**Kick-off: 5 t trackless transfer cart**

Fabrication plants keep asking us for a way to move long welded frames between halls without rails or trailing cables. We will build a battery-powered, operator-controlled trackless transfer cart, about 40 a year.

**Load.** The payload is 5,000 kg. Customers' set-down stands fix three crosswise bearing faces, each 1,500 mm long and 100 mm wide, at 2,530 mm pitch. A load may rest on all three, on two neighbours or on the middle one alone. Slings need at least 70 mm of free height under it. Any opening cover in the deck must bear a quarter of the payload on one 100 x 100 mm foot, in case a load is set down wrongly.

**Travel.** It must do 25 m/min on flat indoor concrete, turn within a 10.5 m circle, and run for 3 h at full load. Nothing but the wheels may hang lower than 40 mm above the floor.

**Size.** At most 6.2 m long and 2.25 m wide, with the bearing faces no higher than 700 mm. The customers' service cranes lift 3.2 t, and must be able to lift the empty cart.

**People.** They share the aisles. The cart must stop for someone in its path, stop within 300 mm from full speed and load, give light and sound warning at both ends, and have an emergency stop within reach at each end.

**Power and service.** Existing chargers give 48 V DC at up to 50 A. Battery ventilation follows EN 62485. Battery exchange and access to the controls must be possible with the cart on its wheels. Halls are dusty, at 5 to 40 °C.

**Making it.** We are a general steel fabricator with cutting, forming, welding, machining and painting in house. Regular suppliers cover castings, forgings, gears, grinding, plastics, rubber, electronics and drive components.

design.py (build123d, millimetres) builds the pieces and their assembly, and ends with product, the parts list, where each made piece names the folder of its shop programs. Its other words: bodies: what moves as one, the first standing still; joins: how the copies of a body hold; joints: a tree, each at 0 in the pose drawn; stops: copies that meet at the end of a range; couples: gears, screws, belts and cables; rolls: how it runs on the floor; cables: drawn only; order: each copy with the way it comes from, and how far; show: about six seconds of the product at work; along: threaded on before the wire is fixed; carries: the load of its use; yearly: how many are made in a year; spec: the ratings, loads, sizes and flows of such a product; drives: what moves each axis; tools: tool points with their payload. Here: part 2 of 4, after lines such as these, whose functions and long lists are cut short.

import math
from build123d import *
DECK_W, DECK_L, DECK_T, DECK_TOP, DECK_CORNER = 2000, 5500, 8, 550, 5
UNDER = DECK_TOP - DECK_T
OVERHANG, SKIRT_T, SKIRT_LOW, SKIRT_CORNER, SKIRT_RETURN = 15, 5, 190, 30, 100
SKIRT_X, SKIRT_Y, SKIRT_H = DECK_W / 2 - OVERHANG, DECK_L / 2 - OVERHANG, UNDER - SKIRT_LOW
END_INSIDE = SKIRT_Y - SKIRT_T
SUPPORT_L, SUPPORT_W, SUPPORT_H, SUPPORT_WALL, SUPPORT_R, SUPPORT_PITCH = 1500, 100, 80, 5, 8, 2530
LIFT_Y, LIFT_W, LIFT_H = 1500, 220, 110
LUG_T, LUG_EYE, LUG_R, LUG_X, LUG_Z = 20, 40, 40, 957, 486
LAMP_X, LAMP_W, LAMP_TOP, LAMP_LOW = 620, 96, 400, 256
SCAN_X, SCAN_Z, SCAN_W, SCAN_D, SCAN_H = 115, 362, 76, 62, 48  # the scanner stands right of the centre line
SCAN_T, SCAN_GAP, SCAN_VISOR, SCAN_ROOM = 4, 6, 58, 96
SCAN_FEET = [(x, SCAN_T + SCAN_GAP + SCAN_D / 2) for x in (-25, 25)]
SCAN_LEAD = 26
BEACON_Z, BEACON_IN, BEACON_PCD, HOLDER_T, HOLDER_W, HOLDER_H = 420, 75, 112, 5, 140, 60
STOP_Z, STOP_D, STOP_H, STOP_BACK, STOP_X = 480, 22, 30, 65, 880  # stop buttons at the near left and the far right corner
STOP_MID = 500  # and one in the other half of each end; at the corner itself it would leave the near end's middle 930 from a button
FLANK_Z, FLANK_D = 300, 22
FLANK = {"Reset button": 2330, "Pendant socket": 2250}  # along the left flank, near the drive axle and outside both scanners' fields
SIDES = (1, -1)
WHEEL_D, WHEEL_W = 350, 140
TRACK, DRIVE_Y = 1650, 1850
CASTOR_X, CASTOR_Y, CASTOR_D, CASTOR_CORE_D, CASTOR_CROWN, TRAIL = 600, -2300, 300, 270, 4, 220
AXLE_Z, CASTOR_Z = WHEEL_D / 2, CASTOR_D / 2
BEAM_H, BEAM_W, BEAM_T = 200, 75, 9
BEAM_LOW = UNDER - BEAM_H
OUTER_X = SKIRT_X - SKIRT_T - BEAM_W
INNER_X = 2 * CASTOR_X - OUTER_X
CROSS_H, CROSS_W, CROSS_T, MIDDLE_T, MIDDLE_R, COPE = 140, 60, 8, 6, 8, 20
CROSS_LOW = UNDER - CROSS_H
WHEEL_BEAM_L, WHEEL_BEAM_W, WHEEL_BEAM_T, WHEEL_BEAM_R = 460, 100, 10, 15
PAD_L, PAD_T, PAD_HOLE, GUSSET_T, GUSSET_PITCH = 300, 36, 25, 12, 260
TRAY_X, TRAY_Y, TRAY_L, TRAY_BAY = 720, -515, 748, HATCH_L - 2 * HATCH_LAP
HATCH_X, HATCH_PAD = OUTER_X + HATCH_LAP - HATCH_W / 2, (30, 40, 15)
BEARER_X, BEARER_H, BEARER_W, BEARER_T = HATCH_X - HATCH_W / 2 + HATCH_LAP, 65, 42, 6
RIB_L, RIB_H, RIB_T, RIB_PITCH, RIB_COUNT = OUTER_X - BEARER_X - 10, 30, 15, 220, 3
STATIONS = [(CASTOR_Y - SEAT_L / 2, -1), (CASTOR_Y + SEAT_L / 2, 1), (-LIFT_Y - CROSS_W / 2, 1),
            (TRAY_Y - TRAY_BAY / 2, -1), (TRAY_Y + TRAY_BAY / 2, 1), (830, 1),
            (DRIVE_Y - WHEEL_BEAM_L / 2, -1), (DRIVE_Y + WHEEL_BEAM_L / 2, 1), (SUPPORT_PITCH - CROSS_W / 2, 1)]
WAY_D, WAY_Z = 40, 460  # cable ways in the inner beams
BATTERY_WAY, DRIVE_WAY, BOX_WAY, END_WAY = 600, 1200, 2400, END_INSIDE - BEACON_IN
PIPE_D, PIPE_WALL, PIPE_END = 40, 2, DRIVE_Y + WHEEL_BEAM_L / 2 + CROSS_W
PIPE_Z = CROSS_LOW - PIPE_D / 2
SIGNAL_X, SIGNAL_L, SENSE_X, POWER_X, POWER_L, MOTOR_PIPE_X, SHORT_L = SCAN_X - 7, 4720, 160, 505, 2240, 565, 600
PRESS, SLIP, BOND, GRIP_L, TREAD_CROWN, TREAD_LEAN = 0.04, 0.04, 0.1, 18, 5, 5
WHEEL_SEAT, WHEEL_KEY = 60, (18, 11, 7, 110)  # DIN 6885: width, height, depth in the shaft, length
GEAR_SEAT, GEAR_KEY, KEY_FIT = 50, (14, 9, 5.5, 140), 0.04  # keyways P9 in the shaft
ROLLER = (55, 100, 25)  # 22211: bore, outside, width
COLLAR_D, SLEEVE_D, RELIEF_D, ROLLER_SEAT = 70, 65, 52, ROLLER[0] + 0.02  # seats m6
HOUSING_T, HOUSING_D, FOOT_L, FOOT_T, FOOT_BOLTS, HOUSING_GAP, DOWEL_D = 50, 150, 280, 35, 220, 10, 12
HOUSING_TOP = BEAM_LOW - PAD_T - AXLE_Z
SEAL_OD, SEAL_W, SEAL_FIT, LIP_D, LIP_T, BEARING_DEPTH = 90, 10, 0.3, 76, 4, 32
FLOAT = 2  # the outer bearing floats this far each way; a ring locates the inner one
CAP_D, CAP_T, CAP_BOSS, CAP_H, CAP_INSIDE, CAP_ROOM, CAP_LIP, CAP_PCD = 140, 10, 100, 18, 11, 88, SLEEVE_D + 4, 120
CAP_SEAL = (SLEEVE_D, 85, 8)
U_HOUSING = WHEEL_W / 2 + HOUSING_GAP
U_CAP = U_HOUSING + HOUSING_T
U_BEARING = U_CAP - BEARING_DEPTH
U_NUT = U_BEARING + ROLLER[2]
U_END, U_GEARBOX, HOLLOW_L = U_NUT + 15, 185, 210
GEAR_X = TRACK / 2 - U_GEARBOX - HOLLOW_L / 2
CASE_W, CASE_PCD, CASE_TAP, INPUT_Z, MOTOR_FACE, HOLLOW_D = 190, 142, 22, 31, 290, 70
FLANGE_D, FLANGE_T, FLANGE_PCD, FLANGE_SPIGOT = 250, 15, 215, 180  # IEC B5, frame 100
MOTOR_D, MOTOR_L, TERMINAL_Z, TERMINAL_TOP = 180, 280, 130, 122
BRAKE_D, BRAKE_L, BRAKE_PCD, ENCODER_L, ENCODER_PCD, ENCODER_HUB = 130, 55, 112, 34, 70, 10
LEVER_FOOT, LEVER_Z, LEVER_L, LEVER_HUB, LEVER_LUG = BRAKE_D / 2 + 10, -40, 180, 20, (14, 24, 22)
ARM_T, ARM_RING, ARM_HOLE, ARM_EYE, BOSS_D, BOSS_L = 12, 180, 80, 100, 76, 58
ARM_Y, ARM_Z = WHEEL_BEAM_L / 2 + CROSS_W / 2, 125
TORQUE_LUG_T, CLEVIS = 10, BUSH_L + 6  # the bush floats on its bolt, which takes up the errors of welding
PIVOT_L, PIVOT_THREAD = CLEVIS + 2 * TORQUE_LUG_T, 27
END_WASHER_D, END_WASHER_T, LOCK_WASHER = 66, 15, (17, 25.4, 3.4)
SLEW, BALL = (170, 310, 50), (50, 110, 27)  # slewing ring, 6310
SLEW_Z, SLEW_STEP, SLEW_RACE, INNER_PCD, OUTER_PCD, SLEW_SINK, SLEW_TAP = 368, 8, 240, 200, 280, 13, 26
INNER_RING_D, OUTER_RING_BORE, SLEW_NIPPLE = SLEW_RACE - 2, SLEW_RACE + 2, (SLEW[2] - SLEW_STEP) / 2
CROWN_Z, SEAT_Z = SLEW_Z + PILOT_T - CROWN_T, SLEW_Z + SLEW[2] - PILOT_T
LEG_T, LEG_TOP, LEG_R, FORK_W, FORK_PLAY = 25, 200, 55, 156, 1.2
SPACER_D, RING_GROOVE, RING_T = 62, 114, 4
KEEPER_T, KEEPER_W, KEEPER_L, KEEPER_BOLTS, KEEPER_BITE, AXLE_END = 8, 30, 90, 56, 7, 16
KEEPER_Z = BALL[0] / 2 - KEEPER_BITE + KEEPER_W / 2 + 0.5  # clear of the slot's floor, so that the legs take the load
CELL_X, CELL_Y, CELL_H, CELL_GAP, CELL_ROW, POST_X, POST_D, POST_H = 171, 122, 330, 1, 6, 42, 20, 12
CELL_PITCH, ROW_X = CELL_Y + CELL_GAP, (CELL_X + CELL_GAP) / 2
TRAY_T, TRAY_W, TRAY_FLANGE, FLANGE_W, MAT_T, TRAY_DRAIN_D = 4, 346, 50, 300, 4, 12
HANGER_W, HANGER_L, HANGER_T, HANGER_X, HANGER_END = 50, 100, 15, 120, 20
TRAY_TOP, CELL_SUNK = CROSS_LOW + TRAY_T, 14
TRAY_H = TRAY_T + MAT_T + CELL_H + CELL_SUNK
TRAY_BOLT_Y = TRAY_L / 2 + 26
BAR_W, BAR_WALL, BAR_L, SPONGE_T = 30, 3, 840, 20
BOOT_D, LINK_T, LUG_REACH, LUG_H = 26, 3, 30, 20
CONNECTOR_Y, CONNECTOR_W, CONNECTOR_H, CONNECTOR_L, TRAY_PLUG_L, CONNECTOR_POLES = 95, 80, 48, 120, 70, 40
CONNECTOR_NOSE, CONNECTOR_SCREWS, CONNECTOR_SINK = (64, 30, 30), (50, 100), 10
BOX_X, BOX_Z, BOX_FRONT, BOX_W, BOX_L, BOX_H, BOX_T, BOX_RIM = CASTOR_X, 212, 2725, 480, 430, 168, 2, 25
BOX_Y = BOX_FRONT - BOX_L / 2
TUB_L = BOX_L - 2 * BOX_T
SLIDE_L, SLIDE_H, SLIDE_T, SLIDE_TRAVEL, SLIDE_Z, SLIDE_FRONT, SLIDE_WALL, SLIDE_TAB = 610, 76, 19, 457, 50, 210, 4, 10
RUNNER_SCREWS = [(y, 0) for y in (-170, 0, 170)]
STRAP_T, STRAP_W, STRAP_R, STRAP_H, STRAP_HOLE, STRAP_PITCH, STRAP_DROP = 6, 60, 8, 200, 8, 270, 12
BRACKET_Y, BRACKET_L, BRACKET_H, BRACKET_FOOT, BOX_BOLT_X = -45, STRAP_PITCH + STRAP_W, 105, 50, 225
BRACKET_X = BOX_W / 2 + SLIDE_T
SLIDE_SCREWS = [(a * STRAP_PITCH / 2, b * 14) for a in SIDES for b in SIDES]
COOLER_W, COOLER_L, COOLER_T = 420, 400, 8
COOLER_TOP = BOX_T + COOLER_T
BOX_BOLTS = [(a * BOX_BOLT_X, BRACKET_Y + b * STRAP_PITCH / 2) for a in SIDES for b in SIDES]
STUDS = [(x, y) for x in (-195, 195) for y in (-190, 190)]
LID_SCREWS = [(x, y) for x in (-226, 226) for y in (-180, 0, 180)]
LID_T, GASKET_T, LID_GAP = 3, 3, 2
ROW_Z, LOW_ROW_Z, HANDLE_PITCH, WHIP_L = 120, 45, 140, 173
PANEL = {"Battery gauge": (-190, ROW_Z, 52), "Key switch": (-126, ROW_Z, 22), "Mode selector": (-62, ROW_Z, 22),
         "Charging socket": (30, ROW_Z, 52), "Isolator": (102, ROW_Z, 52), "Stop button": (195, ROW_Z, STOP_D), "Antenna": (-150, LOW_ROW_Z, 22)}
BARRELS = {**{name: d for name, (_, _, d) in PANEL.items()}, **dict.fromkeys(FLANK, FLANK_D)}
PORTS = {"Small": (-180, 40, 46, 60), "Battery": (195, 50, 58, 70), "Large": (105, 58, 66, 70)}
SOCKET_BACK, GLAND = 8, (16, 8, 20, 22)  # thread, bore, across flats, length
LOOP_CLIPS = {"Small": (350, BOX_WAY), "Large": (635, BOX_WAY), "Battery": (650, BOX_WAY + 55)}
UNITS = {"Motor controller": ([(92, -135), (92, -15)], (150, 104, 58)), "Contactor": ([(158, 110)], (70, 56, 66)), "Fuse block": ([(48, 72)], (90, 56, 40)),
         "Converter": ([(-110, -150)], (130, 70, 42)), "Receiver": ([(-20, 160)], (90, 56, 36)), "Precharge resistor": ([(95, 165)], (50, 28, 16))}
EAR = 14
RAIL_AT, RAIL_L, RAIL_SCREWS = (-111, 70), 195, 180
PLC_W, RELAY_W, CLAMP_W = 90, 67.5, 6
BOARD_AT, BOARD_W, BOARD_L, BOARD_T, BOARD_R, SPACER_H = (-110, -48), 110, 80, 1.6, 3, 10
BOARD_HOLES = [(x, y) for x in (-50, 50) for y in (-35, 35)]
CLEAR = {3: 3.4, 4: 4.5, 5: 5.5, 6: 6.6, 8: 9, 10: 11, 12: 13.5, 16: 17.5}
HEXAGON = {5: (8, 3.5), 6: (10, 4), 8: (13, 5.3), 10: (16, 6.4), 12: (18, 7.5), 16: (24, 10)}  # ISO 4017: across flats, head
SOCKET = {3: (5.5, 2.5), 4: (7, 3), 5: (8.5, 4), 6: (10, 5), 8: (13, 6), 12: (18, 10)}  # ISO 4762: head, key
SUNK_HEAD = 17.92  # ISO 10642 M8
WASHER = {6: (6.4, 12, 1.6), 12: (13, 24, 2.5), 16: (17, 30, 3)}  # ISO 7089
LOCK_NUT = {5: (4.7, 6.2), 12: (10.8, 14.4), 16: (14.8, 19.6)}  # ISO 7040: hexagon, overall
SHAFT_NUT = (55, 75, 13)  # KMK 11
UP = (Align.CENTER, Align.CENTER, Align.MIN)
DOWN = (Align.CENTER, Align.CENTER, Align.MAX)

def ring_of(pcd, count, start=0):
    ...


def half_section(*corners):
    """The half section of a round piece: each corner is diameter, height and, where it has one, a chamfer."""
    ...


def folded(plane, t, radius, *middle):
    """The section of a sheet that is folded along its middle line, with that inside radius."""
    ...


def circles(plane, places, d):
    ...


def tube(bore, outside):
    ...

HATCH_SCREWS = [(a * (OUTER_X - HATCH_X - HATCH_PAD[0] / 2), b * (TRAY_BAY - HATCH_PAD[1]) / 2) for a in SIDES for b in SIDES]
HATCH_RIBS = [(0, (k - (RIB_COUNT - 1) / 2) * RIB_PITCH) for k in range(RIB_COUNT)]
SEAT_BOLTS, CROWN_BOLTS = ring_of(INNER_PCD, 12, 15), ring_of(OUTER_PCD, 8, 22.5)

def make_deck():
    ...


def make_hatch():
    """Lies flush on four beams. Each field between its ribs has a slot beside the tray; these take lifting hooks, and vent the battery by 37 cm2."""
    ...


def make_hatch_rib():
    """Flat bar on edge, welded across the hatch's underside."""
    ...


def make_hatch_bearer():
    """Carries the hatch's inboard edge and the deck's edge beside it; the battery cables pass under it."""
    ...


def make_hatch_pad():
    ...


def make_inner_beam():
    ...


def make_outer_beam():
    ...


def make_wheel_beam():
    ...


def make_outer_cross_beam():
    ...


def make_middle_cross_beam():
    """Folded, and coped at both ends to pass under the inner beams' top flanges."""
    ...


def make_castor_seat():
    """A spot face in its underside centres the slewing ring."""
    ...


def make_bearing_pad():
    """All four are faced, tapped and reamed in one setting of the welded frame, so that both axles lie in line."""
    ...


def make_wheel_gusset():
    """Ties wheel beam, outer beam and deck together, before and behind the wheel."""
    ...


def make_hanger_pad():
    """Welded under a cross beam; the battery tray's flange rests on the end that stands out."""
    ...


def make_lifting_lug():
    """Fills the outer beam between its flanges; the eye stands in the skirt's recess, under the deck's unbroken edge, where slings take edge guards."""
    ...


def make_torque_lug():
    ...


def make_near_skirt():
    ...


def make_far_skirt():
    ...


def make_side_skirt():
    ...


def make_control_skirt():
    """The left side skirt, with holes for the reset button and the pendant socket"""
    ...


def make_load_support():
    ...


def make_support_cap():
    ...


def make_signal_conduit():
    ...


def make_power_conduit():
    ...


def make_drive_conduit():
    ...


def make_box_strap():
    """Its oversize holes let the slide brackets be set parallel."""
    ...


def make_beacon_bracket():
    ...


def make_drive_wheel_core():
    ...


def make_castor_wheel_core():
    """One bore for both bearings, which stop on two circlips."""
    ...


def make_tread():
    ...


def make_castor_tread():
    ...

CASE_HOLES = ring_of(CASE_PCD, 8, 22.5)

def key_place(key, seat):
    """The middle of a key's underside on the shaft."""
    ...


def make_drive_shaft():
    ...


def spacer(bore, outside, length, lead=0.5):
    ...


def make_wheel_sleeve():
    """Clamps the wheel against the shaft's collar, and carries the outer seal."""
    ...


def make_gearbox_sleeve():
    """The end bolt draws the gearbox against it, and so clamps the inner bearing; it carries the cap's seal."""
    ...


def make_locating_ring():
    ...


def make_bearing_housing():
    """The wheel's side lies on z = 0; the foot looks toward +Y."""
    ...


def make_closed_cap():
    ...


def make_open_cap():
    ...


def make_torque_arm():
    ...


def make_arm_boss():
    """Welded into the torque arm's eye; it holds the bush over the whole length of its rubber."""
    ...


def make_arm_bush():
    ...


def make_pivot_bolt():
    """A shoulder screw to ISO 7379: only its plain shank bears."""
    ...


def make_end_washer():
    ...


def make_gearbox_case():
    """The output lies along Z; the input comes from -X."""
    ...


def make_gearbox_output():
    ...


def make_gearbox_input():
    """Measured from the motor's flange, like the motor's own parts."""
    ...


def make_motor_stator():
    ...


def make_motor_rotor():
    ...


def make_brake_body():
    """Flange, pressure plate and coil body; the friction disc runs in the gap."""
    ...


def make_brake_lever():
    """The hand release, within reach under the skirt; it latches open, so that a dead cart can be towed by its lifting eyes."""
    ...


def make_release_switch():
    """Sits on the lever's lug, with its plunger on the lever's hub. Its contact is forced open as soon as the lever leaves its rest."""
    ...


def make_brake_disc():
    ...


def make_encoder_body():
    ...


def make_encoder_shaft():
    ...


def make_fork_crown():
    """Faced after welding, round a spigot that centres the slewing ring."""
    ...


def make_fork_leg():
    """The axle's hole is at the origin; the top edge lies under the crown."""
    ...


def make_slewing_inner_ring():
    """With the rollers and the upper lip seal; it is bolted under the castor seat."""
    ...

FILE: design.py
def make_slewing_outer_ring():
    """With the lower lip seal; it turns with the fork."""
    _, outside, height = SLEW
    d, track, mid, top, lip = OUTER_RING_BORE, SLEW_RACE + 16.06, height / 2, height - SLEW_STEP, SLEW_STEP - 0.03
    with BuildPart() as ring:
        revolve(half_section((d, 0, 0.5), (outside, 0, 1), (outside, top, 1), (d, top), (d, mid + 8.03), (track, mid + 8.03, 4), (track, mid - 8.03, 4),
                             (d, mid - 8.03), (d, lip), (d - 12, lip), (d, lip - 4)), Axis.Z)
        extrude(circles(Plane.XY, CROWN_BOLTS, 12), amount=SLEW_TAP, mode=Mode.SUBTRACT)
        extrude(circles(Plane.YZ.offset(outside / 2), [(0, SLEW_NIPPLE)], 8), amount=-10, mode=Mode.SUBTRACT)
    return ring.part


def make_castor_axle():
    half, d = FORK_W / 2 + LEG_T + AXLE_END, BALL[0] - SLIP
    with BuildPart() as axle:
        revolve(half_section((0, -half), (d, -half, 2), (d, half, 2), (0, half)), Axis.Z)
        with Locations(*[(0, (d + BALL[0]) / 2 - KEEPER_BITE, s * (FORK_W / 2 + LEG_T + KEEPER_T / 2)) for s in SIDES]):
            Box(d, d, KEEPER_T + FORK_PLAY, mode=Mode.SUBTRACT)
    return axle.part


def make_axle_spacer():
    return spacer(BALL[0] + 0.1, SPACER_D, (FORK_W - FORK_PLAY - WHEEL_W) / 2)


def make_distance_tube():
    return spacer(BALL[0] + 0.1, SPACER_D, WHEEL_W - 2 * BALL[2])


def make_keeper_plate():
    with BuildPart() as keeper:
        with BuildSketch():
            RectangleRounded(KEEPER_L, KEEPER_W, 3)
            with Locations(*[(s * KEEPER_BOLTS / 2, 0) for s in SIDES]):
                Circle(CLEAR[10] / 2, mode=Mode.SUBTRACT)
        extrude(amount=KEEPER_T)
    return keeper.part


# ================================================================ battery
TRAY_BOLTS = [(a * HANGER_X, b * TRAY_BOLT_Y) for a in SIDES for b in SIDES]
BAR_BOLTS = [(0, s * TRAY_BOLT_Y) for s in SIDES]
TRAY_DRAINS = [(0, s * (CELL_ROW / 2 - 1) * CELL_PITCH) for s in SIDES]  # through floor and mat, where four cells meet
CELLS = [(s * ROW_X, (k - (CELL_ROW - 1) / 2) * CELL_PITCH) for s in SIDES for k in range(CELL_ROW)]
# In each row the cells stand turned against each other, so that every link joins a plus to a minus.
POSTS = [(x + s * POST_X, y) for x, y in CELLS for s in SIDES]
LINKS = [(s * (ROW_X + (-1) ** k * POST_X), (k + 1 - CELL_ROW / 2) * CELL_PITCH) for s in SIDES for k in range(CELL_ROW - 1)]
POLE_X, POLE_Y = ROW_X - POST_X, (CELL_ROW - 1) / 2 * CELL_PITCH


def make_battery_tray():
    """The tops of its flanges lie on z = 0; their corners are cut away to pass the hatch pads."""
    y, low, high, tip = TRAY_L / 2 - TRAY_T / 2, -TRAY_H + TRAY_T / 2, -TRAY_T / 2, TRAY_L / 2 + TRAY_FLANGE
    with BuildPart() as tray:
        extrude(folded(Plane.YZ, TRAY_T, TRAY_T, (-tip, high), (-y, high), (-y, low), (y, low), (y, high), (tip, high)), amount=TRAY_W / 2, both=True)
        with Locations(*[(s * TRAY_W / 2, 0) for s in SIDES]):
            Box(TRAY_W - FLANGE_W, 2 * tip, 3 * TRAY_T, align=DOWN, mode=Mode.SUBTRACT)
        extrude(circles(Plane.XY, TRAY_BOLTS + BAR_BOLTS, CLEAR[12]), amount=-TRAY_T, mode=Mode.SUBTRACT)
        extrude(circles(Plane.XY.offset(-TRAY_H), TRAY_DRAINS, TRAY_DRAIN_D), amount=TRAY_T, mode=Mode.SUBTRACT)
    return tray.part


def make_tray_side():
    with BuildPart() as side:
        with BuildSketch():
            RectangleRounded(TRAY_L, TRAY_H, 2 * TRAY_T)
        extrude(amount=TRAY_T)
    return side.part


def make_tray_mat():
    with BuildPart() as mat:
        with BuildSketch():
            RectangleRounded(TRAY_W, TRAY_L - 4 * TRAY_T, 3)
        extrude(amount=MAT_T)
        extrude(circles(Plane.XY, TRAY_DRAINS, TRAY_DRAIN_D), amount=MAT_T, mode=Mode.SUBTRACT)
    return mat.part


def make_hold_down_bar():
    """Presses the sponge on both rows of cells, carries the tray's socket, and spreads the lifting eyes."""
    with BuildPart() as bar:
        with BuildSketch(Plane.XZ):
            with Locations((0, BAR_W / 2)):
                RectangleRounded(BAR_W, BAR_W, 1.5 * BAR_WALL)
                RectangleRounded(BAR_W - 2 * BAR_WALL, BAR_W - 2 * BAR_WALL, 0.5 * BAR_WALL, mode=Mode.SUBTRACT)
        extrude(amount=BAR_L / 2, both=True)
        extrude(circles(Plane.XY, BAR_BOLTS, CLEAR[12]), amount=BAR_W, mode=Mode.SUBTRACT)
        extrude(circles(Plane.XY.offset(BAR_W), [(0, CONNECTOR_Y + y) for y in CONNECTOR_SCREWS], 5), amount=-BAR_WALL, mode=Mode.SUBTRACT)
    return bar.part


def make_bar_sponge():
    """Drawn at its free height; the bar squeezes it by over a quarter."""
    with BuildPart() as sponge:
        Box(BAR_W, CELL_ROW * CELL_PITCH - 8, SPONGE_T, align=DOWN)
    return sponge.part


def make_eye_bolt():
    """Collar and eye to DIN 580, M12."""
    with BuildPart() as bolt:
        revolve(half_section((0, 0), (30, 0), (30, 10, 3), (0, 10)), Axis.Z)
        with Locations(Location((0, 0, 26), (0, 90, 0))):
            Torus(21, 5.5)
        Cylinder(15, 6, align=DOWN, mode=Mode.SUBTRACT)
        revolve(shank(12, 55), Axis.Z)
    return bolt.part


def post_boot():
    """An eye that lies on a cell's post, with an insulating skirt round the post."""
    return round_part((CLEAR[8], 0), (POST_D + 0.4, 0), (POST_D + 0.4, 1 - POST_H), (BOOT_D, 1 - POST_H), (BOOT_D, LINK_T), (CLEAR[8], LINK_T))


def make_cell_link():
    """A short cable between two eyes, insulated all over; it gives as the cells shift."""
    with BuildPart() as link:
        with Locations(*[(0, s * CELL_PITCH / 2) for s in SIDES]):
            add(post_boot())
        extrude(circles(Plane.XZ, [(0, -4)], 12), amount=(CELL_PITCH - BOOT_D) / 2 + 2, both=True)
    return link.part


def make_post_bolt():
    """Its insulated head covers the eye and holds a spring washer."""
    with BuildPart() as bolt:
        Cylinder(BOOT_D / 2 - 1, 5, align=UP)
        with BuildSketch():
            RegularPolygon(8.5, 6, major_radius=False)
        extrude(amount=12)
        revolve(shank(8, 12), Axis.Z)
    return bolt.part


def make_cell():
    """Its lid lies on z = 0."""
    posts = [(s * POST_X, 0) for s in SIDES]
    with BuildPart() as cell:
        with BuildSketch():
            RectangleRounded(CELL_X, CELL_Y, 5)
        extrude(amount=-CELL_H)
        extrude(circles(Plane.XY, posts, POST_D), amount=POST_H)
        Cylinder(13, 6, align=UP)  # valve
        extrude(circles(Plane.XY.offset(POST_H), posts, 8), amount=-POST_H, mode=Mode.SUBTRACT)
    return cell.part


def make_cable_lug():
    with BuildPart() as lug:
        add(post_boot())
        with Locations((0, LUG_REACH)):
            Box(16, LUG_REACH - BOOT_D / 2 + 2, LINK_T, align=(Align.CENTER, Align.MAX, Align.MIN))
            Cylinder(8, LUG_H, align=UP)
    return lug.part


def make_terminal_fuse():
    """A lug with the fuse between its tongue and its barrel."""
    with BuildPart() as fuse:
        add(make_cable_lug())
        with Locations((0, LUG_REACH, LINK_T)):
            Box(22, 22, 14, align=UP)
    return fuse.part


def make_tray_socket():
    """Its mouth lies on y = 0; the leads from the cells enter at the back."""
    screws = [(0, y) for y in CONNECTOR_SCREWS]
    with BuildPart() as body:
        Box(CONNECTOR_W, CONNECTOR_L, CONNECTOR_H, align=(Align.CENTER, Align.MIN, Align.MIN))
        fillet(body.edges().filter_by(Axis.Y), 4)
        extrude(connector_nose(0), amount=-CONNECTOR_NOSE[2], mode=Mode.SUBTRACT)
        extrude(circles(Plane.XY, screws, CLEAR[5]), amount=CONNECTOR_H, mode=Mode.SUBTRACT)
        extrude(circles(Plane.XY.offset(CONNECTOR_H), screws, 10), amount=-CONNECTOR_SINK, mode=Mode.SUBTRACT)
    return body.part


def connector_nose(grip):
    """One corner is cut off, so that the plug goes in one way only."""
    with BuildSketch(Plane.XZ) as nose:
        with Locations((0, CONNECTOR_H / 2)):
            Rectangle(CONNECTOR_NOSE[0] + grip, CONNECTOR_NOSE[1] + grip)
        chamfer(nose.vertices().sort_by(Axis.X)[-2:].sort_by(Axis.Y)[-1], 8)
    return nose.sketch


def make_tray_plug():
    with BuildPart() as body:
        with Locations((0, 0, CONNECTOR_H / 2)):
            Box(CONNECTOR_W, TRAY_PLUG_L, CONNECTOR_H - 4, align=(Align.CENTER, Align.MAX, Align.CENTER))
        fillet(body.edges().filter_by(Axis.Y), 4)
        with Locations((0, -TRAY_PLUG_L / 2, CONNECTOR_H - 2)):  # grip
            Box(CONNECTOR_W - 20, 12, 20, align=UP)
        extrude(connector_nose(PRESS), amount=1 - CONNECTOR_NOSE[2])
    return body.part


# ================================================================ electrical box
UNIT_SCREWS = [(x + s * (size[0] + EAR) / 2, y) for places, size in UNITS.values() for x, y in places for s in SIDES]
RAIL_HOLES = [(RAIL_AT[0] + s * RAIL_SCREWS / 2, RAIL_AT[1]) for s in SIDES]
SPACERS = [(BOARD_AT[0] + x, BOARD_AT[1] + y) for x, y in BOARD_HOLES]
HANDLE_SCREWS = [(s * HANDLE_PITCH / 2, LOW_ROW_Z) for s in SIDES]
CLINCH_HOLE, CLINCH_L = 6.4, 10


def make_box_tub():
    x, low, high = BOX_W / 2 - BOX_T / 2, BOX_T / 2, BOX_H - BOX_T / 2
    tip = BOX_W / 2 - BOX_RIM
    with BuildPart() as tub:
        extrude(folded(Plane.XZ, BOX_T, BOX_T, (-tip, high), (-x, high), (-x, low), (x, low), (x, high), (tip, high)), amount=TUB_L / 2, both=True)
        extrude(circles(Plane.YZ, [(y, SLIDE_Z) for y, _ in RUNNER_SCREWS], CLEAR[6]), amount=BOX_W, both=True, mode=Mode.SUBTRACT)
        extrude(circles(Plane.XY, STUDS, 5), amount=BOX_T, mode=Mode.SUBTRACT)
        extrude(circles(Plane.XY.offset(BOX_H), LID_SCREWS, CLINCH_HOLE), amount=-BOX_T, mode=Mode.SUBTRACT)
    return tub.part


def box_end(holes):
    with BuildPart() as panel:
        with BuildSketch():
            with Locations((0, BOX_H / 2)):
                RectangleRounded(BOX_W, BOX_H, 2 * BOX_T)
            for x, z, d in holes:
                with Locations((x, z)):
                    Circle(d / 2, mode=Mode.SUBTRACT)
        extrude(amount=BOX_T)
    return panel.part


def make_front_panel():
    return box_end([(x, z, d + 0.5) for x, z, d in PANEL.values()] + [(x, z, CLINCH_HOLE) for x, z in HANDLE_SCREWS])


def make_rear_panel():
    return box_end([(x, ROW_Z, thread + 0.5) for x, thread, _, _ in PORTS.values()])


def make_box_lid():
    with BuildPart() as lid:
        with BuildSketch():
            RectangleRounded(BOX_W - 2 * BOX_T, BOX_L + 8, 3)
            with Locations(*LID_SCREWS):
                Circle(CLEAR[5] / 2, mode=Mode.SUBTRACT)
        extrude(amount=LID_T)
    return lid.part


def make_lid_gasket():
    """Sponge; the spacers in its holes let the lid squeeze it by a third."""
    with BuildPart() as gasket:
        with BuildSketch():
            RectangleRounded(BOX_W - 2 * BOX_T, BOX_L + 8, 3)
            RectangleRounded(BOX_W - 2 * BOX_RIM, BOX_L - 20, 5, mode=Mode.SUBTRACT)
            with Locations(*LID_SCREWS):
                Circle(5.25, mode=Mode.SUBTRACT)
        extrude(amount=GASKET_T)
    return gasket.part


def make_cooling_plate():
    with BuildPart() as plate:
        with BuildSketch():
            RectangleRounded(COOLER_W, COOLER_L, 5)
            for places, d in ((STUDS, CLEAR[5]), (UNIT_SCREWS, 5), (RAIL_HOLES, 4), (SPACERS, 3)):
                with Locations(*places):
                    Circle(d / 2, mode=Mode.SUBTRACT)
        extrude(amount=COOLER_T)
    return plate.part


RAIL_SLIDE_SCREWS = [(BRACKET_Y + x, y) for x, y in SLIDE_SCREWS]
TAB_X = SLIDE_FRONT - SLIDE_L + SLIDE_TAB


def make_slide_rail():
    """The fixed member, along X with its back on z = 0; the runner's tab stops at both ends of the slot. The balls are left off"""
    with BuildPart() as rail:
        with BuildSketch(Plane.YZ.offset(SLIDE_FRONT)):
            Rectangle(SLIDE_H, SLIDE_T - 3, align=(Align.CENTER, Align.MIN))
            with Locations((0, SLIDE_WALL)):
                Rectangle(SLIDE_H - 2 * SLIDE_WALL, 8, align=(Align.CENTER, Align.MIN), mode=Mode.SUBTRACT)
                Rectangle(SLIDE_H - 6 * SLIDE_WALL, SLIDE_T, align=(Align.CENTER, Align.MIN), mode=Mode.SUBTRACT)
        extrude(amount=-SLIDE_L)
        with Locations((TAB_X, 0)):
            Box(SLIDE_TRAVEL + SLIDE_TAB, SLIDE_TAB + 1, SLIDE_WALL, align=(Align.MIN, Align.CENTER, Align.MIN), mode=Mode.SUBTRACT)
        extrude(circles(Plane.XY, RAIL_SLIDE_SCREWS, 6), amount=SLIDE_WALL, mode=Mode.SUBTRACT)
    return rail.part


def make_slide_runner():
    play, width = 0.05, SLIDE_H - 6 * SLIDE_WALL - 1
    with BuildPart() as runner:
        with BuildSketch(Plane.YZ.offset(SLIDE_FRONT)):
            with Locations((0, SLIDE_WALL + play)):
                Rectangle(SLIDE_H - 2 * (SLIDE_WALL + play), 8 - 2 * play, align=(Align.CENTER, Align.MIN))
                Rectangle(width, SLIDE_T - SLIDE_WALL - play, align=(Align.CENTER, Align.MIN))
            Rectangle(width - 2 * SLIDE_WALL, SLIDE_T - SLIDE_WALL, align=(Align.CENTER, Align.MIN), mode=Mode.SUBTRACT)
        extrude(amount=-SLIDE_L)
        with Locations((TAB_X, 0, 1)):
            Box(SLIDE_TAB, SLIDE_TAB, SLIDE_T - 1, align=(Align.MIN, Align.CENTER, Align.MIN))
        with Locations((SLIDE_FRONT, 0, SLIDE_T - 1)):  # releases the lock at either end
            Box(22, 16, 8, align=(Align.MIN, Align.CENTER, Align.MAX))
        extrude(circles(Plane.XY.offset(SLIDE_T), RUNNER_SCREWS, 6), amount=-SLIDE_WALL, mode=Mode.SUBTRACT)
    return runner.part


def make_output_board():
    """Switches the two brake coils and the beacons. A suppressor of 33 V in each coil's free-wheeling path lets its brake close within 0.08 s."""
    with BuildPart() as board:
        with BuildSketch():
            RectangleRounded(BOARD_W, BOARD_L, BOARD_R)
            with Locations(*BOARD_HOLES):
                Circle(1.6, mode=Mode.SUBTRACT)
        extrude(amount=BOARD_T)
    return board.part


# Terminals on each unit's lid: place and diameter.
TERMINALS = {"Motor controller": {"plus": (58, 36, 16), "minus": (20, 36, 16), "motor": (-12, 30, 24), "signal": (-55, -25, 14), "encoder": (-55, 5, 14),
                                  "enable": (-55, 32, 10), "heat": (-30, -25, 8)},
             "Contactor": {"in": (-20, 12, 16), "out": (20, 12, 16), "coil": (0, -18, 8), "mirror": (-20, -18, 8)},
             "Fuse block": {"in": (-30, 0, 16), "main": (30, 0, 16), "charge": (0, 14, 12), "control": (0, -14, 8), "24 V": (-18, -18, 6),
                            "sensors": (18, -18, 6)},
             "Converter": {"in": (50, 20, 10), "minus": (50, -20, 10), "out": (-50, 20, 10)},
             "Receiver": {"signal": (-25, -15, 12), "stop": (0, -15, 8), "antenna": (-35, 12, 8)},
             "Precharge resistor": {"in": (-15, 0, 8), "out": (15, 0, 8)}}
TERMINAL_H = 8


def unit(name):
    width, depth, height = UNITS[name][1]
    with BuildPart() as case:
        with BuildSketch():
            RectangleRounded(width + 2 * EAR, depth, 4)
            with Locations(*[(s * (width + EAR) / 2, 0) for s in SIDES]):
                Circle(CLEAR[5] / 2, mode=Mode.SUBTRACT)
        extrude(amount=4)
        with BuildSketch():
            RectangleRounded(width, depth - 2, 4)
        extrude(amount=height)
        chamfer(case.edges().group_by(Axis.Z)[-1], 1.5)
        for x, y, d in TERMINALS[name].values():
            extrude(circles(Plane.XY.offset(height), [(x, y)], d), amount=TERMINAL_H)
    return case.part


def make_rail():
    """Top-hat rail 35 x 7.5 to EN 60715."""
    with BuildPart() as rail:
        with BuildSketch(Plane.YZ):
            Polygon((-17.5, 7.5), (-17.5, 6.5), (-13.5, 6.5), (-13.5, 0), (13.5, 0), (13.5, 6.5), (17.5, 6.5), (17.5, 7.5), (12.5, 7.5), (12.5, 1), (-12.5, 1),
                    (-12.5, 7.5), align=None)
        extrude(amount=RAIL_L / 2, both=True)
        extrude(circles(Plane.XY, [(s * RAIL_SCREWS / 2, 0) for s in SIDES], CLEAR[4]), amount=1, mode=Mode.SUBTRACT)
    return rail.part


MODULE_SHOULDER, MODULE_ROW = 62, 36


def rail_module(width):
    """A case with a row of terminals on each shoulder, and a foot that hooks under the rail's lips."""
    with BuildPart() as module:
        with Locations((0, 0, 3)):
            Box(width, 90, MODULE_SHOULDER - 3, align=UP)
            Box(width, 52, MODULE_SHOULDER + 15, align=UP)
        with Locations((0, 0, 6.5)):
            Box(width, 35, 1, align=UP, mode=Mode.SUBTRACT)
        Box(width, 31, 7.5, align=UP, mode=Mode.SUBTRACT)
    return module.part


def make_end_clamp():
    with BuildPart() as clamp:
        add(rail_module(CLAMP_W))
        Box(CLAMP_W, 46, 35, align=UP, mode=Mode.INTERSECT)
    return clamp.part


def panel_device(name):
    """Its head bears on z = 0; the threaded barrel goes through the panel."""
    d = BARRELS[name]
    heads = {"Battery gauge": [(60, 0), (60, 5, 1.5), (50, 5), (50, 3), (0, 3)], "Key switch": [(30, 0), (30, 12, 2), (0, 12)],
             "Mode selector": [(30, 0), (30, 10, 2), (0, 10)],
             "Reset button": [(30, 0), (30, 8, 1), (23, 8), (23, 12, 1), (0, 12)],
             "Pendant socket": [(30, 0), (30, 3), (21, 3), (21, 14), (17, 14), (17, 2), (0, 2)],
             "Stop button": [(30, 0), (30, 10), (20, 10), (20, 18), (40, 18, 1), (40, STOP_H - 2, 5), (0, STOP_H)], "Isolator": [(62, 0), (62, 10, 3), (0, 10)],
             "Charging socket": [(62, 0), (62, 4), (50, 4), (50, 20, 1), (44, 20), (44, 3), (0, 3)],
             "Antenna": [(34, 0), (34, 8, 2), (18, 8), (18, 30, 3), (0, 30)]}
    grips = {"Key switch": (3, 20, 30), "Mode selector": (7, 28, 24), "Isolator": (12, 56, 30)}
    with BuildPart() as device:
        revolve(half_section((0, -BARREL_L), (d - 3, -BARREL_L, 1), (d - 3, -12), (d, -12), (d, 0), *heads[name]), Axis.Z)
        if name in grips:
            Box(*grips[name], align=UP)
        if name == "Antenna":  # a rubber quarter-wave whip, which hangs upright in the open under the skirt
            with Locations(Location((0, 0, 20), (90, 0, 0))):
                Cone(6, 3.5, WHIP_L, align=UP)
    return device.part


BARREL_L = 42


def make_handle():
    x = HANDLE_PITCH / 2
    with BuildPart() as handle:
        extrude(folded(Plane.XZ, 3, 3, (-x - 10, 1.5), (-x + 12, 1.5), (-x + 12, 28), (x - 12, 28), (x - 12, 1.5), (x + 10, 1.5)), amount=8, both=True)
        extrude(circles(Plane.XY, [(s * x, 0) for s in SIDES], CLEAR[5]), amount=3, mode=Mode.SUBTRACT)
    return handle.part


# ================================================================ sensors
def make_scanner():
    with BuildPart() as scanner:
        with BuildSketch():
            RectangleRounded(SCAN_W, SCAN_D, 8)
        extrude(amount=SCAN_H)
        chamfer(scanner.edges().group_by(Axis.Z)[-1], 3)
        revolve(half_section((0, SCAN_H), (56, SCAN_H), (50, SCAN_ROOM - 6, 3), (0, SCAN_ROOM - 6)), Axis.Z)
        extrude(circles(Plane.XY, [(x, 0) for x, _ in SCAN_FEET], 5), amount=10, mode=Mode.SUBTRACT)
        extrude(circles(Plane((0, SCAN_D / 2, SCAN_LEAD), z_dir=(0, 1, 0)), [(0, 0)], 12), amount=2)  # outlet of its lead
    return scanner.part


def make_beacon():
    """Hangs from its flange, the dome downward."""
    d, low = LAMP_W - 6, LAMP_LOW + 4 - BEACON_Z
    with BuildPart() as beacon:
        revolve(half_section((0, 8), (16, 8), (16, 0), (128, 0), (128, -5, 1), (d + 6, -5), (d + 6, -45, 2), (d, -45), (d, low + d / 2), (0, low + d / 2)),
                Axis.Z)
        with Locations((0, 0, low + d / 2)):
            Sphere(d / 2)
        extrude(circles(Plane.XY, ring_of(BEACON_PCD, 3, 90), CLEAR[5]), amount=-5, mode=Mode.SUBTRACT)
    return beacon.part


# ================================================================ standard parts
def shank(d, length):
    return half_section((0, 0), (d, 0), (d, -length, min(0.6, d / 8)), (0, -length))


def hex_bolt(d, length):
    flats, head = HEXAGON[d]
    with BuildPart() as bolt:
        with BuildSketch():
            RegularPolygon(flats / 2, 6, major_radius=False)
        extrude(amount=head)
        revolve(shank(d, length), Axis.Z)
    return bolt.part


def cap_screw(d, length, head=None, height=None):
    """A socket cap screw or, with its head's sizes, a button head screw."""
    top = height or d
    with BuildPart() as screw:
        revolve(half_section((0, 0), (head or SOCKET[d][0], 0), (head or SOCKET[d][0], top, 0.8 * top if head else d / 10), (0, top)), Axis.Z)
        revolve(shank(d, length), Axis.Z)
        with BuildSketch(Plane.XY.offset(top)):
            RegularPolygon(SOCKET[d][1] * (0.4 if head else 0.5), 6, major_radius=False)
        extrude(amount=-0.55 * top, mode=Mode.SUBTRACT)
    return screw.part


def make_hatch_screw():
    with BuildPart() as screw:
        revolve(half_section((0, 0), (SUNK_HEAD, 0), (8, 4 - SUNK_HEAD / 2), (8, -20, 0.8), (0, -20)), Axis.Z)
        with BuildSketch():
            RegularPolygon(2.5, 6, major_radius=False)
        extrude(amount=-3, mode=Mode.SUBTRACT)
    return screw.part


def plain_ring(bore, outside, t):
    with BuildPart() as ring:
        extrude(tube(bore, outside), amount=t)
    return ring.part


def hex_nut(d, flats, height, overall=None):
    with BuildPart() as nut:
        with BuildSketch():
            RegularPolygon(flats / 2, 6, major_radius=False)
        extrude(amount=height)
        if overall:
            Cylinder(0.45 * flats, overall, align=UP)
        Cylinder(d / 2, overall or height, align=UP, mode=Mode.SUBTRACT)
    return nut.part


def lock_nut(d):
    return hex_nut(d, HEXAGON[d][0], *LOCK_NUT[d])


def slotted_nut(d, outside, height):
    with BuildPart() as nut:
        extrude(tube(d, outside), amount=height)
        with PolarLocations(outside / 2, 4):
            Box(5, 6, height, align=UP, mode=Mode.SUBTRACT)
    return nut.part


def circlip(bore, outside, t):
    with BuildPart() as clip:
        extrude(tube(bore, outside), amount=t)
        Box(outside, 8, t, align=(Align.MIN, Align.CENTER, Align.MIN), mode=Mode.SUBTRACT)
    return clip.part


def parallel_key(key):
    with BuildPart() as bar:
        with BuildSketch():
            SlotOverall(key[3], key[0])
        extrude(amount=key[1])
    return bar.part


def round_part(*corners):
    with BuildPart() as part:
        revolve(half_section(*corners), Axis.Z)
    return part.part


def bearing_rings(bore, outside, width):
    """The inner ring with its rolling elements, and the outer ring with its track."""
    a, b, c = (bore + (outside - bore) * f for f in (0.3, 0.72, 0.84))
    low, high = 0.2 * width, 0.8 * width
    return (round_part((bore, 0, 1), (a, 0), (a, low), (c, low, 2), (c, high, 2), (a, high), (a, width), (bore, width, 1)),
            round_part((b, 0), (outside, 0, 1), (outside, width, 1), (b, width), (b, high + 0.03), (c + 0.06, high + 0.03, 2), (c + 0.06, low - 0.03, 2),
                       (b, low - 0.03)))


def lip_seal(bore, outside, width):
    return round_part((bore, 0), (outside + SEAL_FIT, 0, 0.5), (outside + SEAL_FIT, width, 0.5), (outside - 4, width), (outside - 4, 2), (bore + 4, 2),
                      (bore + 4, width - 1),
                      (bore, width - 1))


def make_nipple():
    with BuildPart() as nipple:
        with BuildSketch():
            RegularPolygon(4.5, 6, major_radius=False)
        extrude(amount=3)
        revolve(half_section((0, -5.5), (8, -5.5), (8, 0), (4.5, 0), (4.5, 5), (6.5, 6), (6.5, 9.5, 1.5), (0, 9.5)), Axis.Z)
    return nipple.part


def gland(thread, bore, flats, length):
    with BuildPart() as body:
        with BuildSketch():
            RegularPolygon(flats / 2, 6, major_radius=False)
        extrude(amount=5)
        revolve(half_section((0, -8), (thread, -8), (thread, 0), (flats - 1, 0), (flats - 1, length, 3), (0, length)), Axis.Z)
        Cylinder(bore / 2, 2 * length, mode=Mode.SUBTRACT)
    return body.part


def socket(port):
    """A lock nut goes on the thread behind the panel, the plug's ring on the thread before it."""
    _, thread, flats, _ = PORTS[port]
    with BuildPart() as body:
        with BuildSketch():
            RegularPolygon(flats / 2, 6, major_radius=False)
        extrude(amount=5)
        revolve(half_section((0, -SOCKET_BACK), (thread, -SOCKET_BACK), (thread, 15, 1), (0, 15)), Axis.Z)
    return body.part


def socket_nut(port):
    return slotted_nut(PORTS[port][1], PORTS[port][1] + 10, 5)


def cable_plug(port):
    _, thread, flats, length = PORTS[port]
    return round_part((thread, 6), (flats, 6, 1), (flats, 20, 1), (flats - 3, 20), (flats - 3, length, 3), (0, length), (0, 15), (thread, 15))


def make_clinch_nut():
    """Self-clinching and closed at its end; its shank lies in the sheet, under z = 0."""
    d, hole = 5, CLINCH_HOLE
    return round_part((d, -0.9), (hole, -0.9), (hole, 0), (hole + 1.4, 0), (hole + 1.4, CLINCH_L, 1), (0, CLINCH_L), (0, CLINCH_L - 1.5), (d, CLINCH_L - 1.5))


def cable_clip(d):
    """Its foot is welded under the deck; its strap is closed round the cable, which runs along X."""
    drop = UNDER - WAY_Z
    with BuildPart() as clip:
        with BuildSketch(Plane.YZ):
            Rectangle(4, drop, align=(Align.CENTER, Align.MIN))
            Circle(d / 2 + 2)
            Circle(d / 2, mode=Mode.SUBTRACT)
        extrude(amount=10, both=True)
        with Locations((0, 0, drop)):
            Box(60, 40, 3, align=DOWN)
    return clip.part


def make_conduit_bush():
    bore = PIPE_D - 2 * PIPE_WALL
    return round_part((bore - 3, -12), (bore + 0.6, -12, 1), (bore + 0.6, 0), (PIPE_D, 0), (PIPE_D, 3, 0.5), (bore - 3, 3, 1.5))


def make_board_spacer():
    with BuildPart() as post:
        with BuildSketch():
            RegularPolygon(2.75, 6, major_radius=False)
        extrude(amount=SPACER_H)
        revolve(shank(3, 6), Axis.Z)
        with Locations((0, 0, SPACER_H)):
            Cylinder(1.5, 7, align=DOWN, mode=Mode.SUBTRACT)
    return post.part


# ================================================================ places
X, Y, Z = Vector(1, 0, 0), Vector(0, 1, 0), Vector(0, 0, 1)
ENDS = (Rot(0, 0, 0), Rot(0, 0, 180))  # near, far
SUPPORTS = (-SUPPORT_PITCH, 0, SUPPORT_PITCH)
FLIP = Rot(180, 0, 0)


def at(origin, x_dir, z_dir):
    return Location(Plane(Vector(origin), x_dir, z_dir))


def beam_at(x, y, z, flanges):
    """A channel with its web upright, and its flanges toward that side."""
    return at((x, y, z), Z, Z.cross(flanges))


WHEELS = [at((s * TRACK / 2, DRIVE_Y, AXLE_Z), s * Y, s * X) for s in SIDES]  # Z points outward, Y up
INWARD = Rot(0, 180, 0)
BEARINGS = [w * turn for w in WHEELS for turn in (Rot(0, 0, 0), INWARD)]  # outer, inner
# One lip of each housing faces outward and lets the old grease out: toward the wheel in the outer housing, in the cap of the inner one.
HOUSING_SEALS = [b * Pos(0, 0, U_HOUSING + LIP_T) * turn for b, turn in zip(BEARINGS, len(WHEELS) * (Pos(0, 0, SEAL_W) * FLIP, Rot(0, 0, 0)))]
GEARBOXES = [at((s * GEAR_X, DRIVE_Y, AXLE_Z), Y, X) for s in SIDES]
MOTORS = [at((s * GEAR_X, DRIVE_Y - MOTOR_FACE, AXLE_Z + INPUT_Z), -X, Y) for s in SIDES]
BRAKES = [m * Pos(0, 0, -MOTOR_L) for m in MOTORS]
LEVERS = [b * at((-s * LEVER_FOOT, 0, LEVER_Z), Y, -s * X) for b, s in zip(BRAKES, SIDES)]  # Z points outward, X up
ENCODERS = [b * Pos(0, 0, -BRAKE_L) for b in BRAKES]
ARMS = [g * Pos(0, 0, -s * (CASE_W + ARM_T) / 2) for g, s in zip(GEARBOXES, SIDES)]  # middle of the plate
FEET = [b * at((0, HOUSING_TOP, U_HOUSING + HOUSING_T / 2), X, Y) for b in BEARINGS]
SWIVELS = [Pos(s * CASTOR_X, CASTOR_Y, 0) for s in SIDES]
CASTORS = [at((s * CASTOR_X, CASTOR_Y + TRAIL, CASTOR_Z), Y, X) for s in SIDES]
CASTOR_ENDS = [c * turn for c in CASTORS for turn in (Rot(0, 0, 0), INWARD)]
TRAYS = [Pos(s * TRAY_X, TRAY_Y, TRAY_TOP) for s in SIDES]
LIDS = [t * Pos(0, 0, -CELL_SUNK) for t in TRAYS]  # of the cells
CONNECTORS = [t * Pos(0, CONNECTOR_Y, BAR_W) for t in TRAYS]
HATCHES = [Pos(s * HATCH_X, TRAY_Y, UNDER) * turn for s, turn in zip(SIDES, ENDS)]
BOX = Pos(BOX_X, BOX_Y, BOX_Z)
COOLER = BOX * Pos(0, 0, COOLER_TOP)
SLIDES = [BOX * at((s * BRACKET_X, 0, SLIDE_Z), Y, -s * X) for s in SIDES]
STOPS = [at((-SKIRT_X, STOP_BACK - SKIRT_Y, STOP_Z), Y, -X), at((STOP_X, SKIRT_Y, STOP_Z), X, Y),
         *[e * at((STOP_MID, -SKIRT_Y, STOP_Z), X, -Y) for e in ENDS]]
FLANK_AT = {name: at((-SKIRT_X, y, FLANK_Z), Y, -X) for name, y in FLANK.items()}
SCANNERS = [e * Pos(SCAN_X, -SKIRT_Y, SCAN_Z) for e in ENDS]
BEACONS = [e * Pos(LAMP_X, -END_INSIDE + BEACON_IN, BEACON_Z) for e in ENDS]

CONDUITS = {"Signal conduit-1": (SIGNAL_X, SIGNAL_L), "Power conduit-1": (POWER_X, POWER_L), "Drive conduit-1": (SENSE_X, SHORT_L),
            "Drive conduit-2": (MOTOR_PIPE_X, SHORT_L)}
CONDUIT_ENDS = [at((x, y, PIPE_Z), X, way * Y) for x, length in CONDUITS.values() for y, way in ((PIPE_END, 1), (PIPE_END - length, -1))]
GROMMETS = [(s, y) for y in (-END_WAY, -BATTERY_WAY, DRIVE_WAY, BOX_WAY, END_WAY) for s in SIDES]  # side, way
LARGE_CLIPS = [(s * 420, -BATTERY_WAY) for s in SIDES] + list(LOOP_CLIPS.values())
SMALL_CLIPS = [(s * x, -s * END_WAY) for s in SIDES for x in (560, -700)] + [(-700, y) for y in FLANK.values()]


def front(x, z, depth=0):
    return BOX * at((x, BOX_L / 2 - depth, z), -X, Y)


def rear(port, depth=0):
    return BOX * at((PORTS[port][0], -BOX_L / 2 + depth, ROW_Z), X, -Y)


def panel_places(d):
    return [(x, z) for x, z, size in PANEL.values() if size == d]


def each(places, spots, z=0, turn=Rot(0, 0, 0)):
    return [place * Pos(x, y, z) * turn for place in places for x, y in spots]


def up(places, z, turn=Rot(0, 0, 0)):
    return each(places, [(0, 0)], z, turn)


def copies(piece, places):
    return [place * piece for place in places]


if __name__ == "__main__":
    roller, ball = bearing_rings(*ROLLER), bearing_rings(*BALL)
    beam_z, cross_z = BEAM_LOW + BEAM_H / 2, CROSS_LOW + CROSS_H / 2
    keeper_face = FORK_W / 2 + LEG_T
    assembly = Compound(children=[
        Pos(0, 0, UNDER) * make_deck(),  # Deck-1
        *copies(make_inner_beam(), [beam_at(s * INNER_X, 0, beam_z, -s * X) for s in SIDES]),  # Inner beam
        *copies(make_outer_beam(), [beam_at(s * OUTER_X, 0, beam_z, s * X) for s in SIDES]),  # Outer beam
        *copies(make_wheel_beam(), [beam_at(s * (TRACK / 2 - U_HOUSING - WHEEL_BEAM_W / 2), DRIVE_Y, beam_z, -s * X) for s in SIDES]),  # Wheel beam
        *copies(make_outer_cross_beam(), [beam_at(s * CASTOR_X, y, cross_z, way * Y) for s in SIDES for y, way in STATIONS]),  # Outer cross beam
        *copies(make_middle_cross_beam(), [beam_at(0, y, cross_z, way * Y) for y, way in STATIONS]),  # Middle cross beam
        *copies(make_castor_seat(), up(SWIVELS, SEAT_Z)),  # Castor seat
        *copies(make_bearing_pad(), FEET),  # Bearing pad
        *copies(make_wheel_gusset(), [at((s * TRACK / 2, DRIVE_Y + (y * GUSSET_PITCH + GUSSET_T) / 2, BEAM_LOW), X, -Y) for s in SIDES for y in SIDES]),  # Wheel gusset
        *copies(make_hanger_pad(), [t * Pos(x, y, -TRAY_T - HANGER_T) * ENDS[y < 0] for t in TRAYS for x, y in TRAY_BOLTS]),  # Hanger pad
        *copies(make_hatch_pad(), each(HATCHES, HATCH_SCREWS, -HATCH_PAD[2])),  # Hatch pad
        *copies(make_hatch_bearer(), [beam_at(s * BEARER_X, TRAY_Y, UNDER - BEARER_H / 2, -s * X) for s in SIDES]),  # Hatch bearer
        *copies(make_hatch(), HATCHES),  # Hatch
        *copies(make_hatch_rib(), each(HATCHES, HATCH_RIBS, -RIB_H)),  # Hatch rib
        *copies(make_hatch_screw(), each(HATCHES, HATCH_SCREWS, DECK_T)),  # Hatch screw
        *copies(make_lifting_lug(), [at((s * (OUTER_X + BEAM_T), y * LIFT_Y + s * LUG_T / 2, BEAM_LOW + BEAM_T), s * X, -s * Y) for s in SIDES for y in SIDES]),  # Lifting lug
        *copies(make_torque_lug(), [a * Pos(ARM_Y, ARM_Z, z) for a in ARMS for z in (CLEVIS / 2, -CLEVIS / 2 - TORQUE_LUG_T)]),  # Torque lug
        Pos(0, -SKIRT_Y, SKIRT_LOW) * make_near_skirt(),  # Near skirt-1
        ENDS[1] * Pos(0, -SKIRT_Y, SKIRT_LOW) * make_far_skirt(),  # Far skirt-1
        at((SKIRT_X - SKIRT_T, 0, SKIRT_LOW), Y, X) * make_side_skirt(),  # Side skirt-1
        at((-SKIRT_X, 0, SKIRT_LOW), Y, X) * make_control_skirt(),  # Control skirt-1
        *copies(make_load_support(), [at((0, y, DECK_TOP + SUPPORT_H / 2), Y, X) for y in SUPPORTS]),  # Load support
        *copies(make_support_cap(), [at((s * (SUPPORT_L / 2 - SUPPORT_WALL), y, DECK_TOP + SUPPORT_H / 2), s * Y, s * X) for y in SUPPORTS for s in SIDES]),  # Support cap
        at((SIGNAL_X, PIPE_END, PIPE_Z), X, -Y) * make_signal_conduit(),  # Signal conduit-1
        at((POWER_X, PIPE_END, PIPE_Z), X, -Y) * make_power_conduit(),  # Power conduit-1
        *copies(make_drive_conduit(), [at((x, PIPE_END, PIPE_Z), X, -Y) for x in (SENSE_X, MOTOR_PIPE_X)]),  # Drive conduit
        *copies(make_box_strap(), each([BOX], [(0, y) for _, y in BOX_BOLTS[:2]], -STRAP_DROP)),  # Box strap
        *copies(make_beacon_bracket(), BEACONS),  # Beacon bracket

        *copies(make_tread(), WHEELS),  # Tread
        *copies(make_drive_wheel_core(), WHEELS),  # Drive wheel core
        *copies(make_drive_shaft(), WHEELS),  # Drive shaft
        *copies(parallel_key(WHEEL_KEY), [w * at(key_place(WHEEL_KEY, WHEEL_SEAT), Z, Y) for w in WHEELS]),  # Wheel key
        *copies(parallel_key(GEAR_KEY), [w * at(key_place(GEAR_KEY, GEAR_SEAT), Z, Y) for w in WHEELS]),  # Gearbox key
        *copies(make_wheel_sleeve(), up(WHEELS, WHEEL_W / 2)),  # Wheel sleeve
        *copies(make_bearing_housing(), up(BEARINGS, U_HOUSING)),  # Bearing housing
        *copies(lip_seal(COLLAR_D, SEAL_OD, SEAL_W), HOUSING_SEALS),  # Housing seal
        *copies(roller[0], up(BEARINGS, U_BEARING)),  # Roller bearing inner ring
        *copies(roller[1], up(BEARINGS, U_BEARING)),  # Roller bearing outer ring
        *copies(slotted_nut(*SHAFT_NUT), up(WHEELS, U_NUT)),  # Shaft nut
        *copies(make_locating_ring(), up(BEARINGS[1::2], U_BEARING - FLOAT)),  # Locating ring
        *copies(make_gearbox_sleeve(), up(BEARINGS[1::2], U_NUT)),  # Gearbox sleeve
        *copies(make_closed_cap(), up(BEARINGS[::2], U_CAP)),  # Closed cap
        *copies(make_open_cap(), up(BEARINGS[1::2], U_CAP)),  # Open cap
        *copies(lip_seal(*CAP_SEAL), up(BEARINGS[1::2], U_CAP + CAP_INSIDE - CAP_SEAL[2])),  # Cap seal
        *copies(cap_screw(8, 20), each(BEARINGS, ring_of(CAP_PCD, 4, 45), U_CAP + CAP_T)),  # Cap screw
        *copies(make_nipple(), [b * at((HOUSING_D / 2, 0, U_BEARING + ROLLER[2] / 2), Y, X) for b in BEARINGS] + [p * at((SLEW[1] / 2, 0, SLEW_Z + SLEW_NIPPLE), Y, X) for p in SWIVELS]),  # Grease nipple
        *copies(round_part((0, 0), (DOWEL_D, 0, 1.2), (DOWEL_D, 40, 1.2), (0, 40)), up(FEET, PAD_HOLE - 40)),  # Housing dowel
        *copies(plain_ring(*WASHER[16]), each(FEET, [(s * FOOT_BOLTS / 2, 0) for s in SIDES], -FOOT_T, FLIP)),  # Housing washer
        *copies(hex_bolt(16, 60), each(FEET, [(s * FOOT_BOLTS / 2, 0) for s in SIDES], -FOOT_T - WASHER[16][2], FLIP)),  # Housing bolt
        *copies(make_gearbox_case(), GEARBOXES),  # Gearbox case
        *copies(make_gearbox_output(), GEARBOXES),  # Gearbox output
        *copies(make_gearbox_input(), MOTORS),  # Gearbox input
        *copies(make_end_washer(), up(BEARINGS[1::2], U_GEARBOX + HOLLOW_L)),  # End washer
        *copies(plain_ring(*LOCK_WASHER), up(BEARINGS[1::2], U_GEARBOX + HOLLOW_L + END_WASHER_T)),  # Lock washer
        *copies(hex_bolt(16, 45), up(BEARINGS[1::2], U_GEARBOX + HOLLOW_L + END_WASHER_T + LOCK_WASHER[2])),  # End bolt
        *copies(make_torque_arm(), up(ARMS, -ARM_T / 2)),  # Torque arm
        *copies(hex_bolt(12, 30), each(BEARINGS[1::2], CASE_HOLES, TRACK / 2 - GEAR_X + CASE_W / 2 + ARM_T)),  # Arm bolt
        *copies(make_arm_boss(), each(ARMS, [(ARM_Y, ARM_Z)], -BOSS_L / 2)),  # Arm boss
        *copies(make_arm_bush(), each(ARMS, [(ARM_Y, ARM_Z)])),  # Arm bush
        *copies(make_pivot_bolt(), [a * Pos(ARM_Y, ARM_Z, s * PIVOT_L / 2) * Rot(90 - 90 * s, 0, 0) for a, s in zip(ARMS, SIDES)]),  # Pivot bolt
        *copies(lock_nut(16), [a * Pos(ARM_Y, ARM_Z, -s * PIVOT_L / 2) * Rot(90 + 90 * s, 0, 0) for a, s in zip(ARMS, SIDES)]),  # Pivot nut
        *copies(make_motor_stator(), MOTORS),  # Motor stator
        *copies(make_motor_rotor(), MOTORS),  # Motor rotor
        *copies(hex_bolt(12, 30), each(MOTORS, ring_of(FLANGE_PCD, 4, 45), -FLANGE_T, FLIP)),  # Motor bolt
        *copies(make_brake_body(), BRAKES),  # Brake body
        *copies(make_brake_disc(), BRAKES),  # Brake disc
        *copies(make_brake_lever(), LEVERS),  # Brake lever
        *copies(make_release_switch(), LEVERS),  # Release switch
        *copies(cap_screw(6, 65), each(BRAKES, ring_of(BRAKE_PCD, 3, 30), -BRAKE_L, FLIP)),  # Brake screw
        *copies(make_encoder_body(), ENCODERS),  # Encoder body
        *copies(make_encoder_shaft(), ENCODERS),  # Encoder shaft
        *copies(round_part((0, 0), (4, 0), (4, -4, 0.5), (0, -4)), [e * at((0, -10, -ENCODER_L - ENCODER_HUB / 2), X, -Y) for e in ENCODERS]),  # Encoder set screw
        *copies(cap_screw(3, 8), each(ENCODERS, ring_of(ENCODER_PCD, 2), -2, FLIP)),  # Encoder screw

        *copies(make_fork_crown(), up(SWIVELS, CROWN_Z)),  # Fork crown
        *copies(make_fork_leg(), [c * Pos(0, 0, z) for c in CASTORS for z in (FORK_W / 2, -keeper_face)]),  # Fork leg
        *copies(make_slewing_inner_ring(), up(SWIVELS, SLEW_Z)),  # Slewing inner ring
        *copies(make_slewing_outer_ring(), up(SWIVELS, SLEW_Z)),  # Slewing outer ring
        *copies(cap_screw(12, 45), each(SWIVELS, SEAT_BOLTS, SLEW_Z + SLEW_STEP + SLEW_SINK, FLIP)),  # Swivel bolt
        *copies(plain_ring(*WASHER[12]), each(SWIVELS, CROWN_BOLTS, CROWN_Z, FLIP)),  # Swivel washer
        *copies(hex_bolt(12, 45), each(SWIVELS, CROWN_BOLTS, CROWN_Z - WASHER[12][2], FLIP)),  # Crown bolt
        *copies(make_castor_tread(), CASTORS),  # Castor tread
        *copies(make_castor_wheel_core(), CASTORS),  # Castor wheel core
        *copies(circlip(98, RING_GROOVE, RING_T), up(CASTOR_ENDS, WHEEL_W / 2 - BALL[2] - RING_T)),  # Wheel circlip
        *copies(ball[0], up(CASTOR_ENDS, WHEEL_W / 2 - BALL[2])),  # Ball bearing inner ring
        *copies(ball[1], up(CASTOR_ENDS, WHEEL_W / 2 - BALL[2])),  # Ball bearing outer ring
        *copies(make_distance_tube(), up(CASTORS, BALL[2] - WHEEL_W / 2)),  # Distance tube
        *copies(make_axle_spacer(), up(CASTOR_ENDS, WHEEL_W / 2)),  # Axle spacer
        *copies(make_castor_axle(), CASTORS),  # Castor axle
        *copies(make_keeper_plate(), each(CASTOR_ENDS, [(0, KEEPER_Z)], keeper_face)),  # Keeper plate
        *copies(hex_bolt(10, 20), each(CASTOR_ENDS, [(s * KEEPER_BOLTS / 2, KEEPER_Z) for s in SIDES], keeper_face + KEEPER_T)),  # Keeper bolt

        *copies(make_battery_tray(), TRAYS),  # Battery tray
        *copies(make_tray_side(), [t * at((s * TRAY_W / 2, 0, -TRAY_H / 2), Y, s * X) for t in TRAYS for s in SIDES]),  # Tray side
        *copies(make_tray_mat(), up(TRAYS, TRAY_T - TRAY_H)),  # Tray mat
        *copies(make_cell(), each(LIDS, CELLS)),  # Cell
        *copies(make_hold_down_bar(), TRAYS),  # Hold-down bar
        *copies(make_bar_sponge(), TRAYS),  # Bar sponge
        *copies(make_eye_bolt(), each(TRAYS, BAR_BOLTS, BAR_W)),  # Bar bolt
        *copies(lock_nut(12), each(TRAYS, BAR_BOLTS, -TRAY_T, FLIP)),  # Bar nut
        *copies(make_cell_link(), each(LIDS, LINKS, POST_H)),  # Cell link
        *copies(make_terminal_fuse(), each(LIDS, [(POLE_X, -POLE_Y)], POST_H, ENDS[1])),  # Terminal fuse
        *copies(make_cable_lug(), [t * Pos(x, s * POLE_Y, POST_H) * ENDS[s < 0] for t in LIDS for x, s in ((POLE_X, 1), (-POLE_X, 1), (-POLE_X, -1))]),  # Cable lug
        *copies(make_post_bolt(), each(LIDS, POSTS, POST_H + LINK_T)),  # Post bolt
        *copies(make_tray_socket(), CONNECTORS),  # Tray socket
        *copies(cap_screw(5, 45), each(CONNECTORS, [(0, y) for y in CONNECTOR_SCREWS], CONNECTOR_H - CONNECTOR_SINK)),  # Socket screw
        *copies(make_tray_plug(), CONNECTORS),  # Tray plug
        *copies(plain_ring(*WASHER[12]), each(TRAYS, TRAY_BOLTS)),  # Tray washer
        *copies(hex_bolt(12, 25), each(TRAYS, TRAY_BOLTS, WASHER[12][2])),  # Tray bolt

        BOX * make_box_tub(),  # Box tub-1
        BOX * at((0, BOX_L / 2, 0), X, -Y) * make_front_panel(),  # Front panel-1
        BOX * at((0, -TUB_L / 2, 0), X, -Y) * make_rear_panel(),  # Rear panel-1
        BOX * Pos(0, 0, BOX_H + (LID_GAP - GASKET_T) / 2) * make_lid_gasket(),  # Lid gasket-1
        *copies(plain_ring(5.3, 10, LID_GAP), each([BOX], LID_SCREWS, BOX_H)),  # Lid spacer
        BOX * Pos(0, 0, BOX_H + LID_GAP) * make_box_lid(),  # Box lid-1
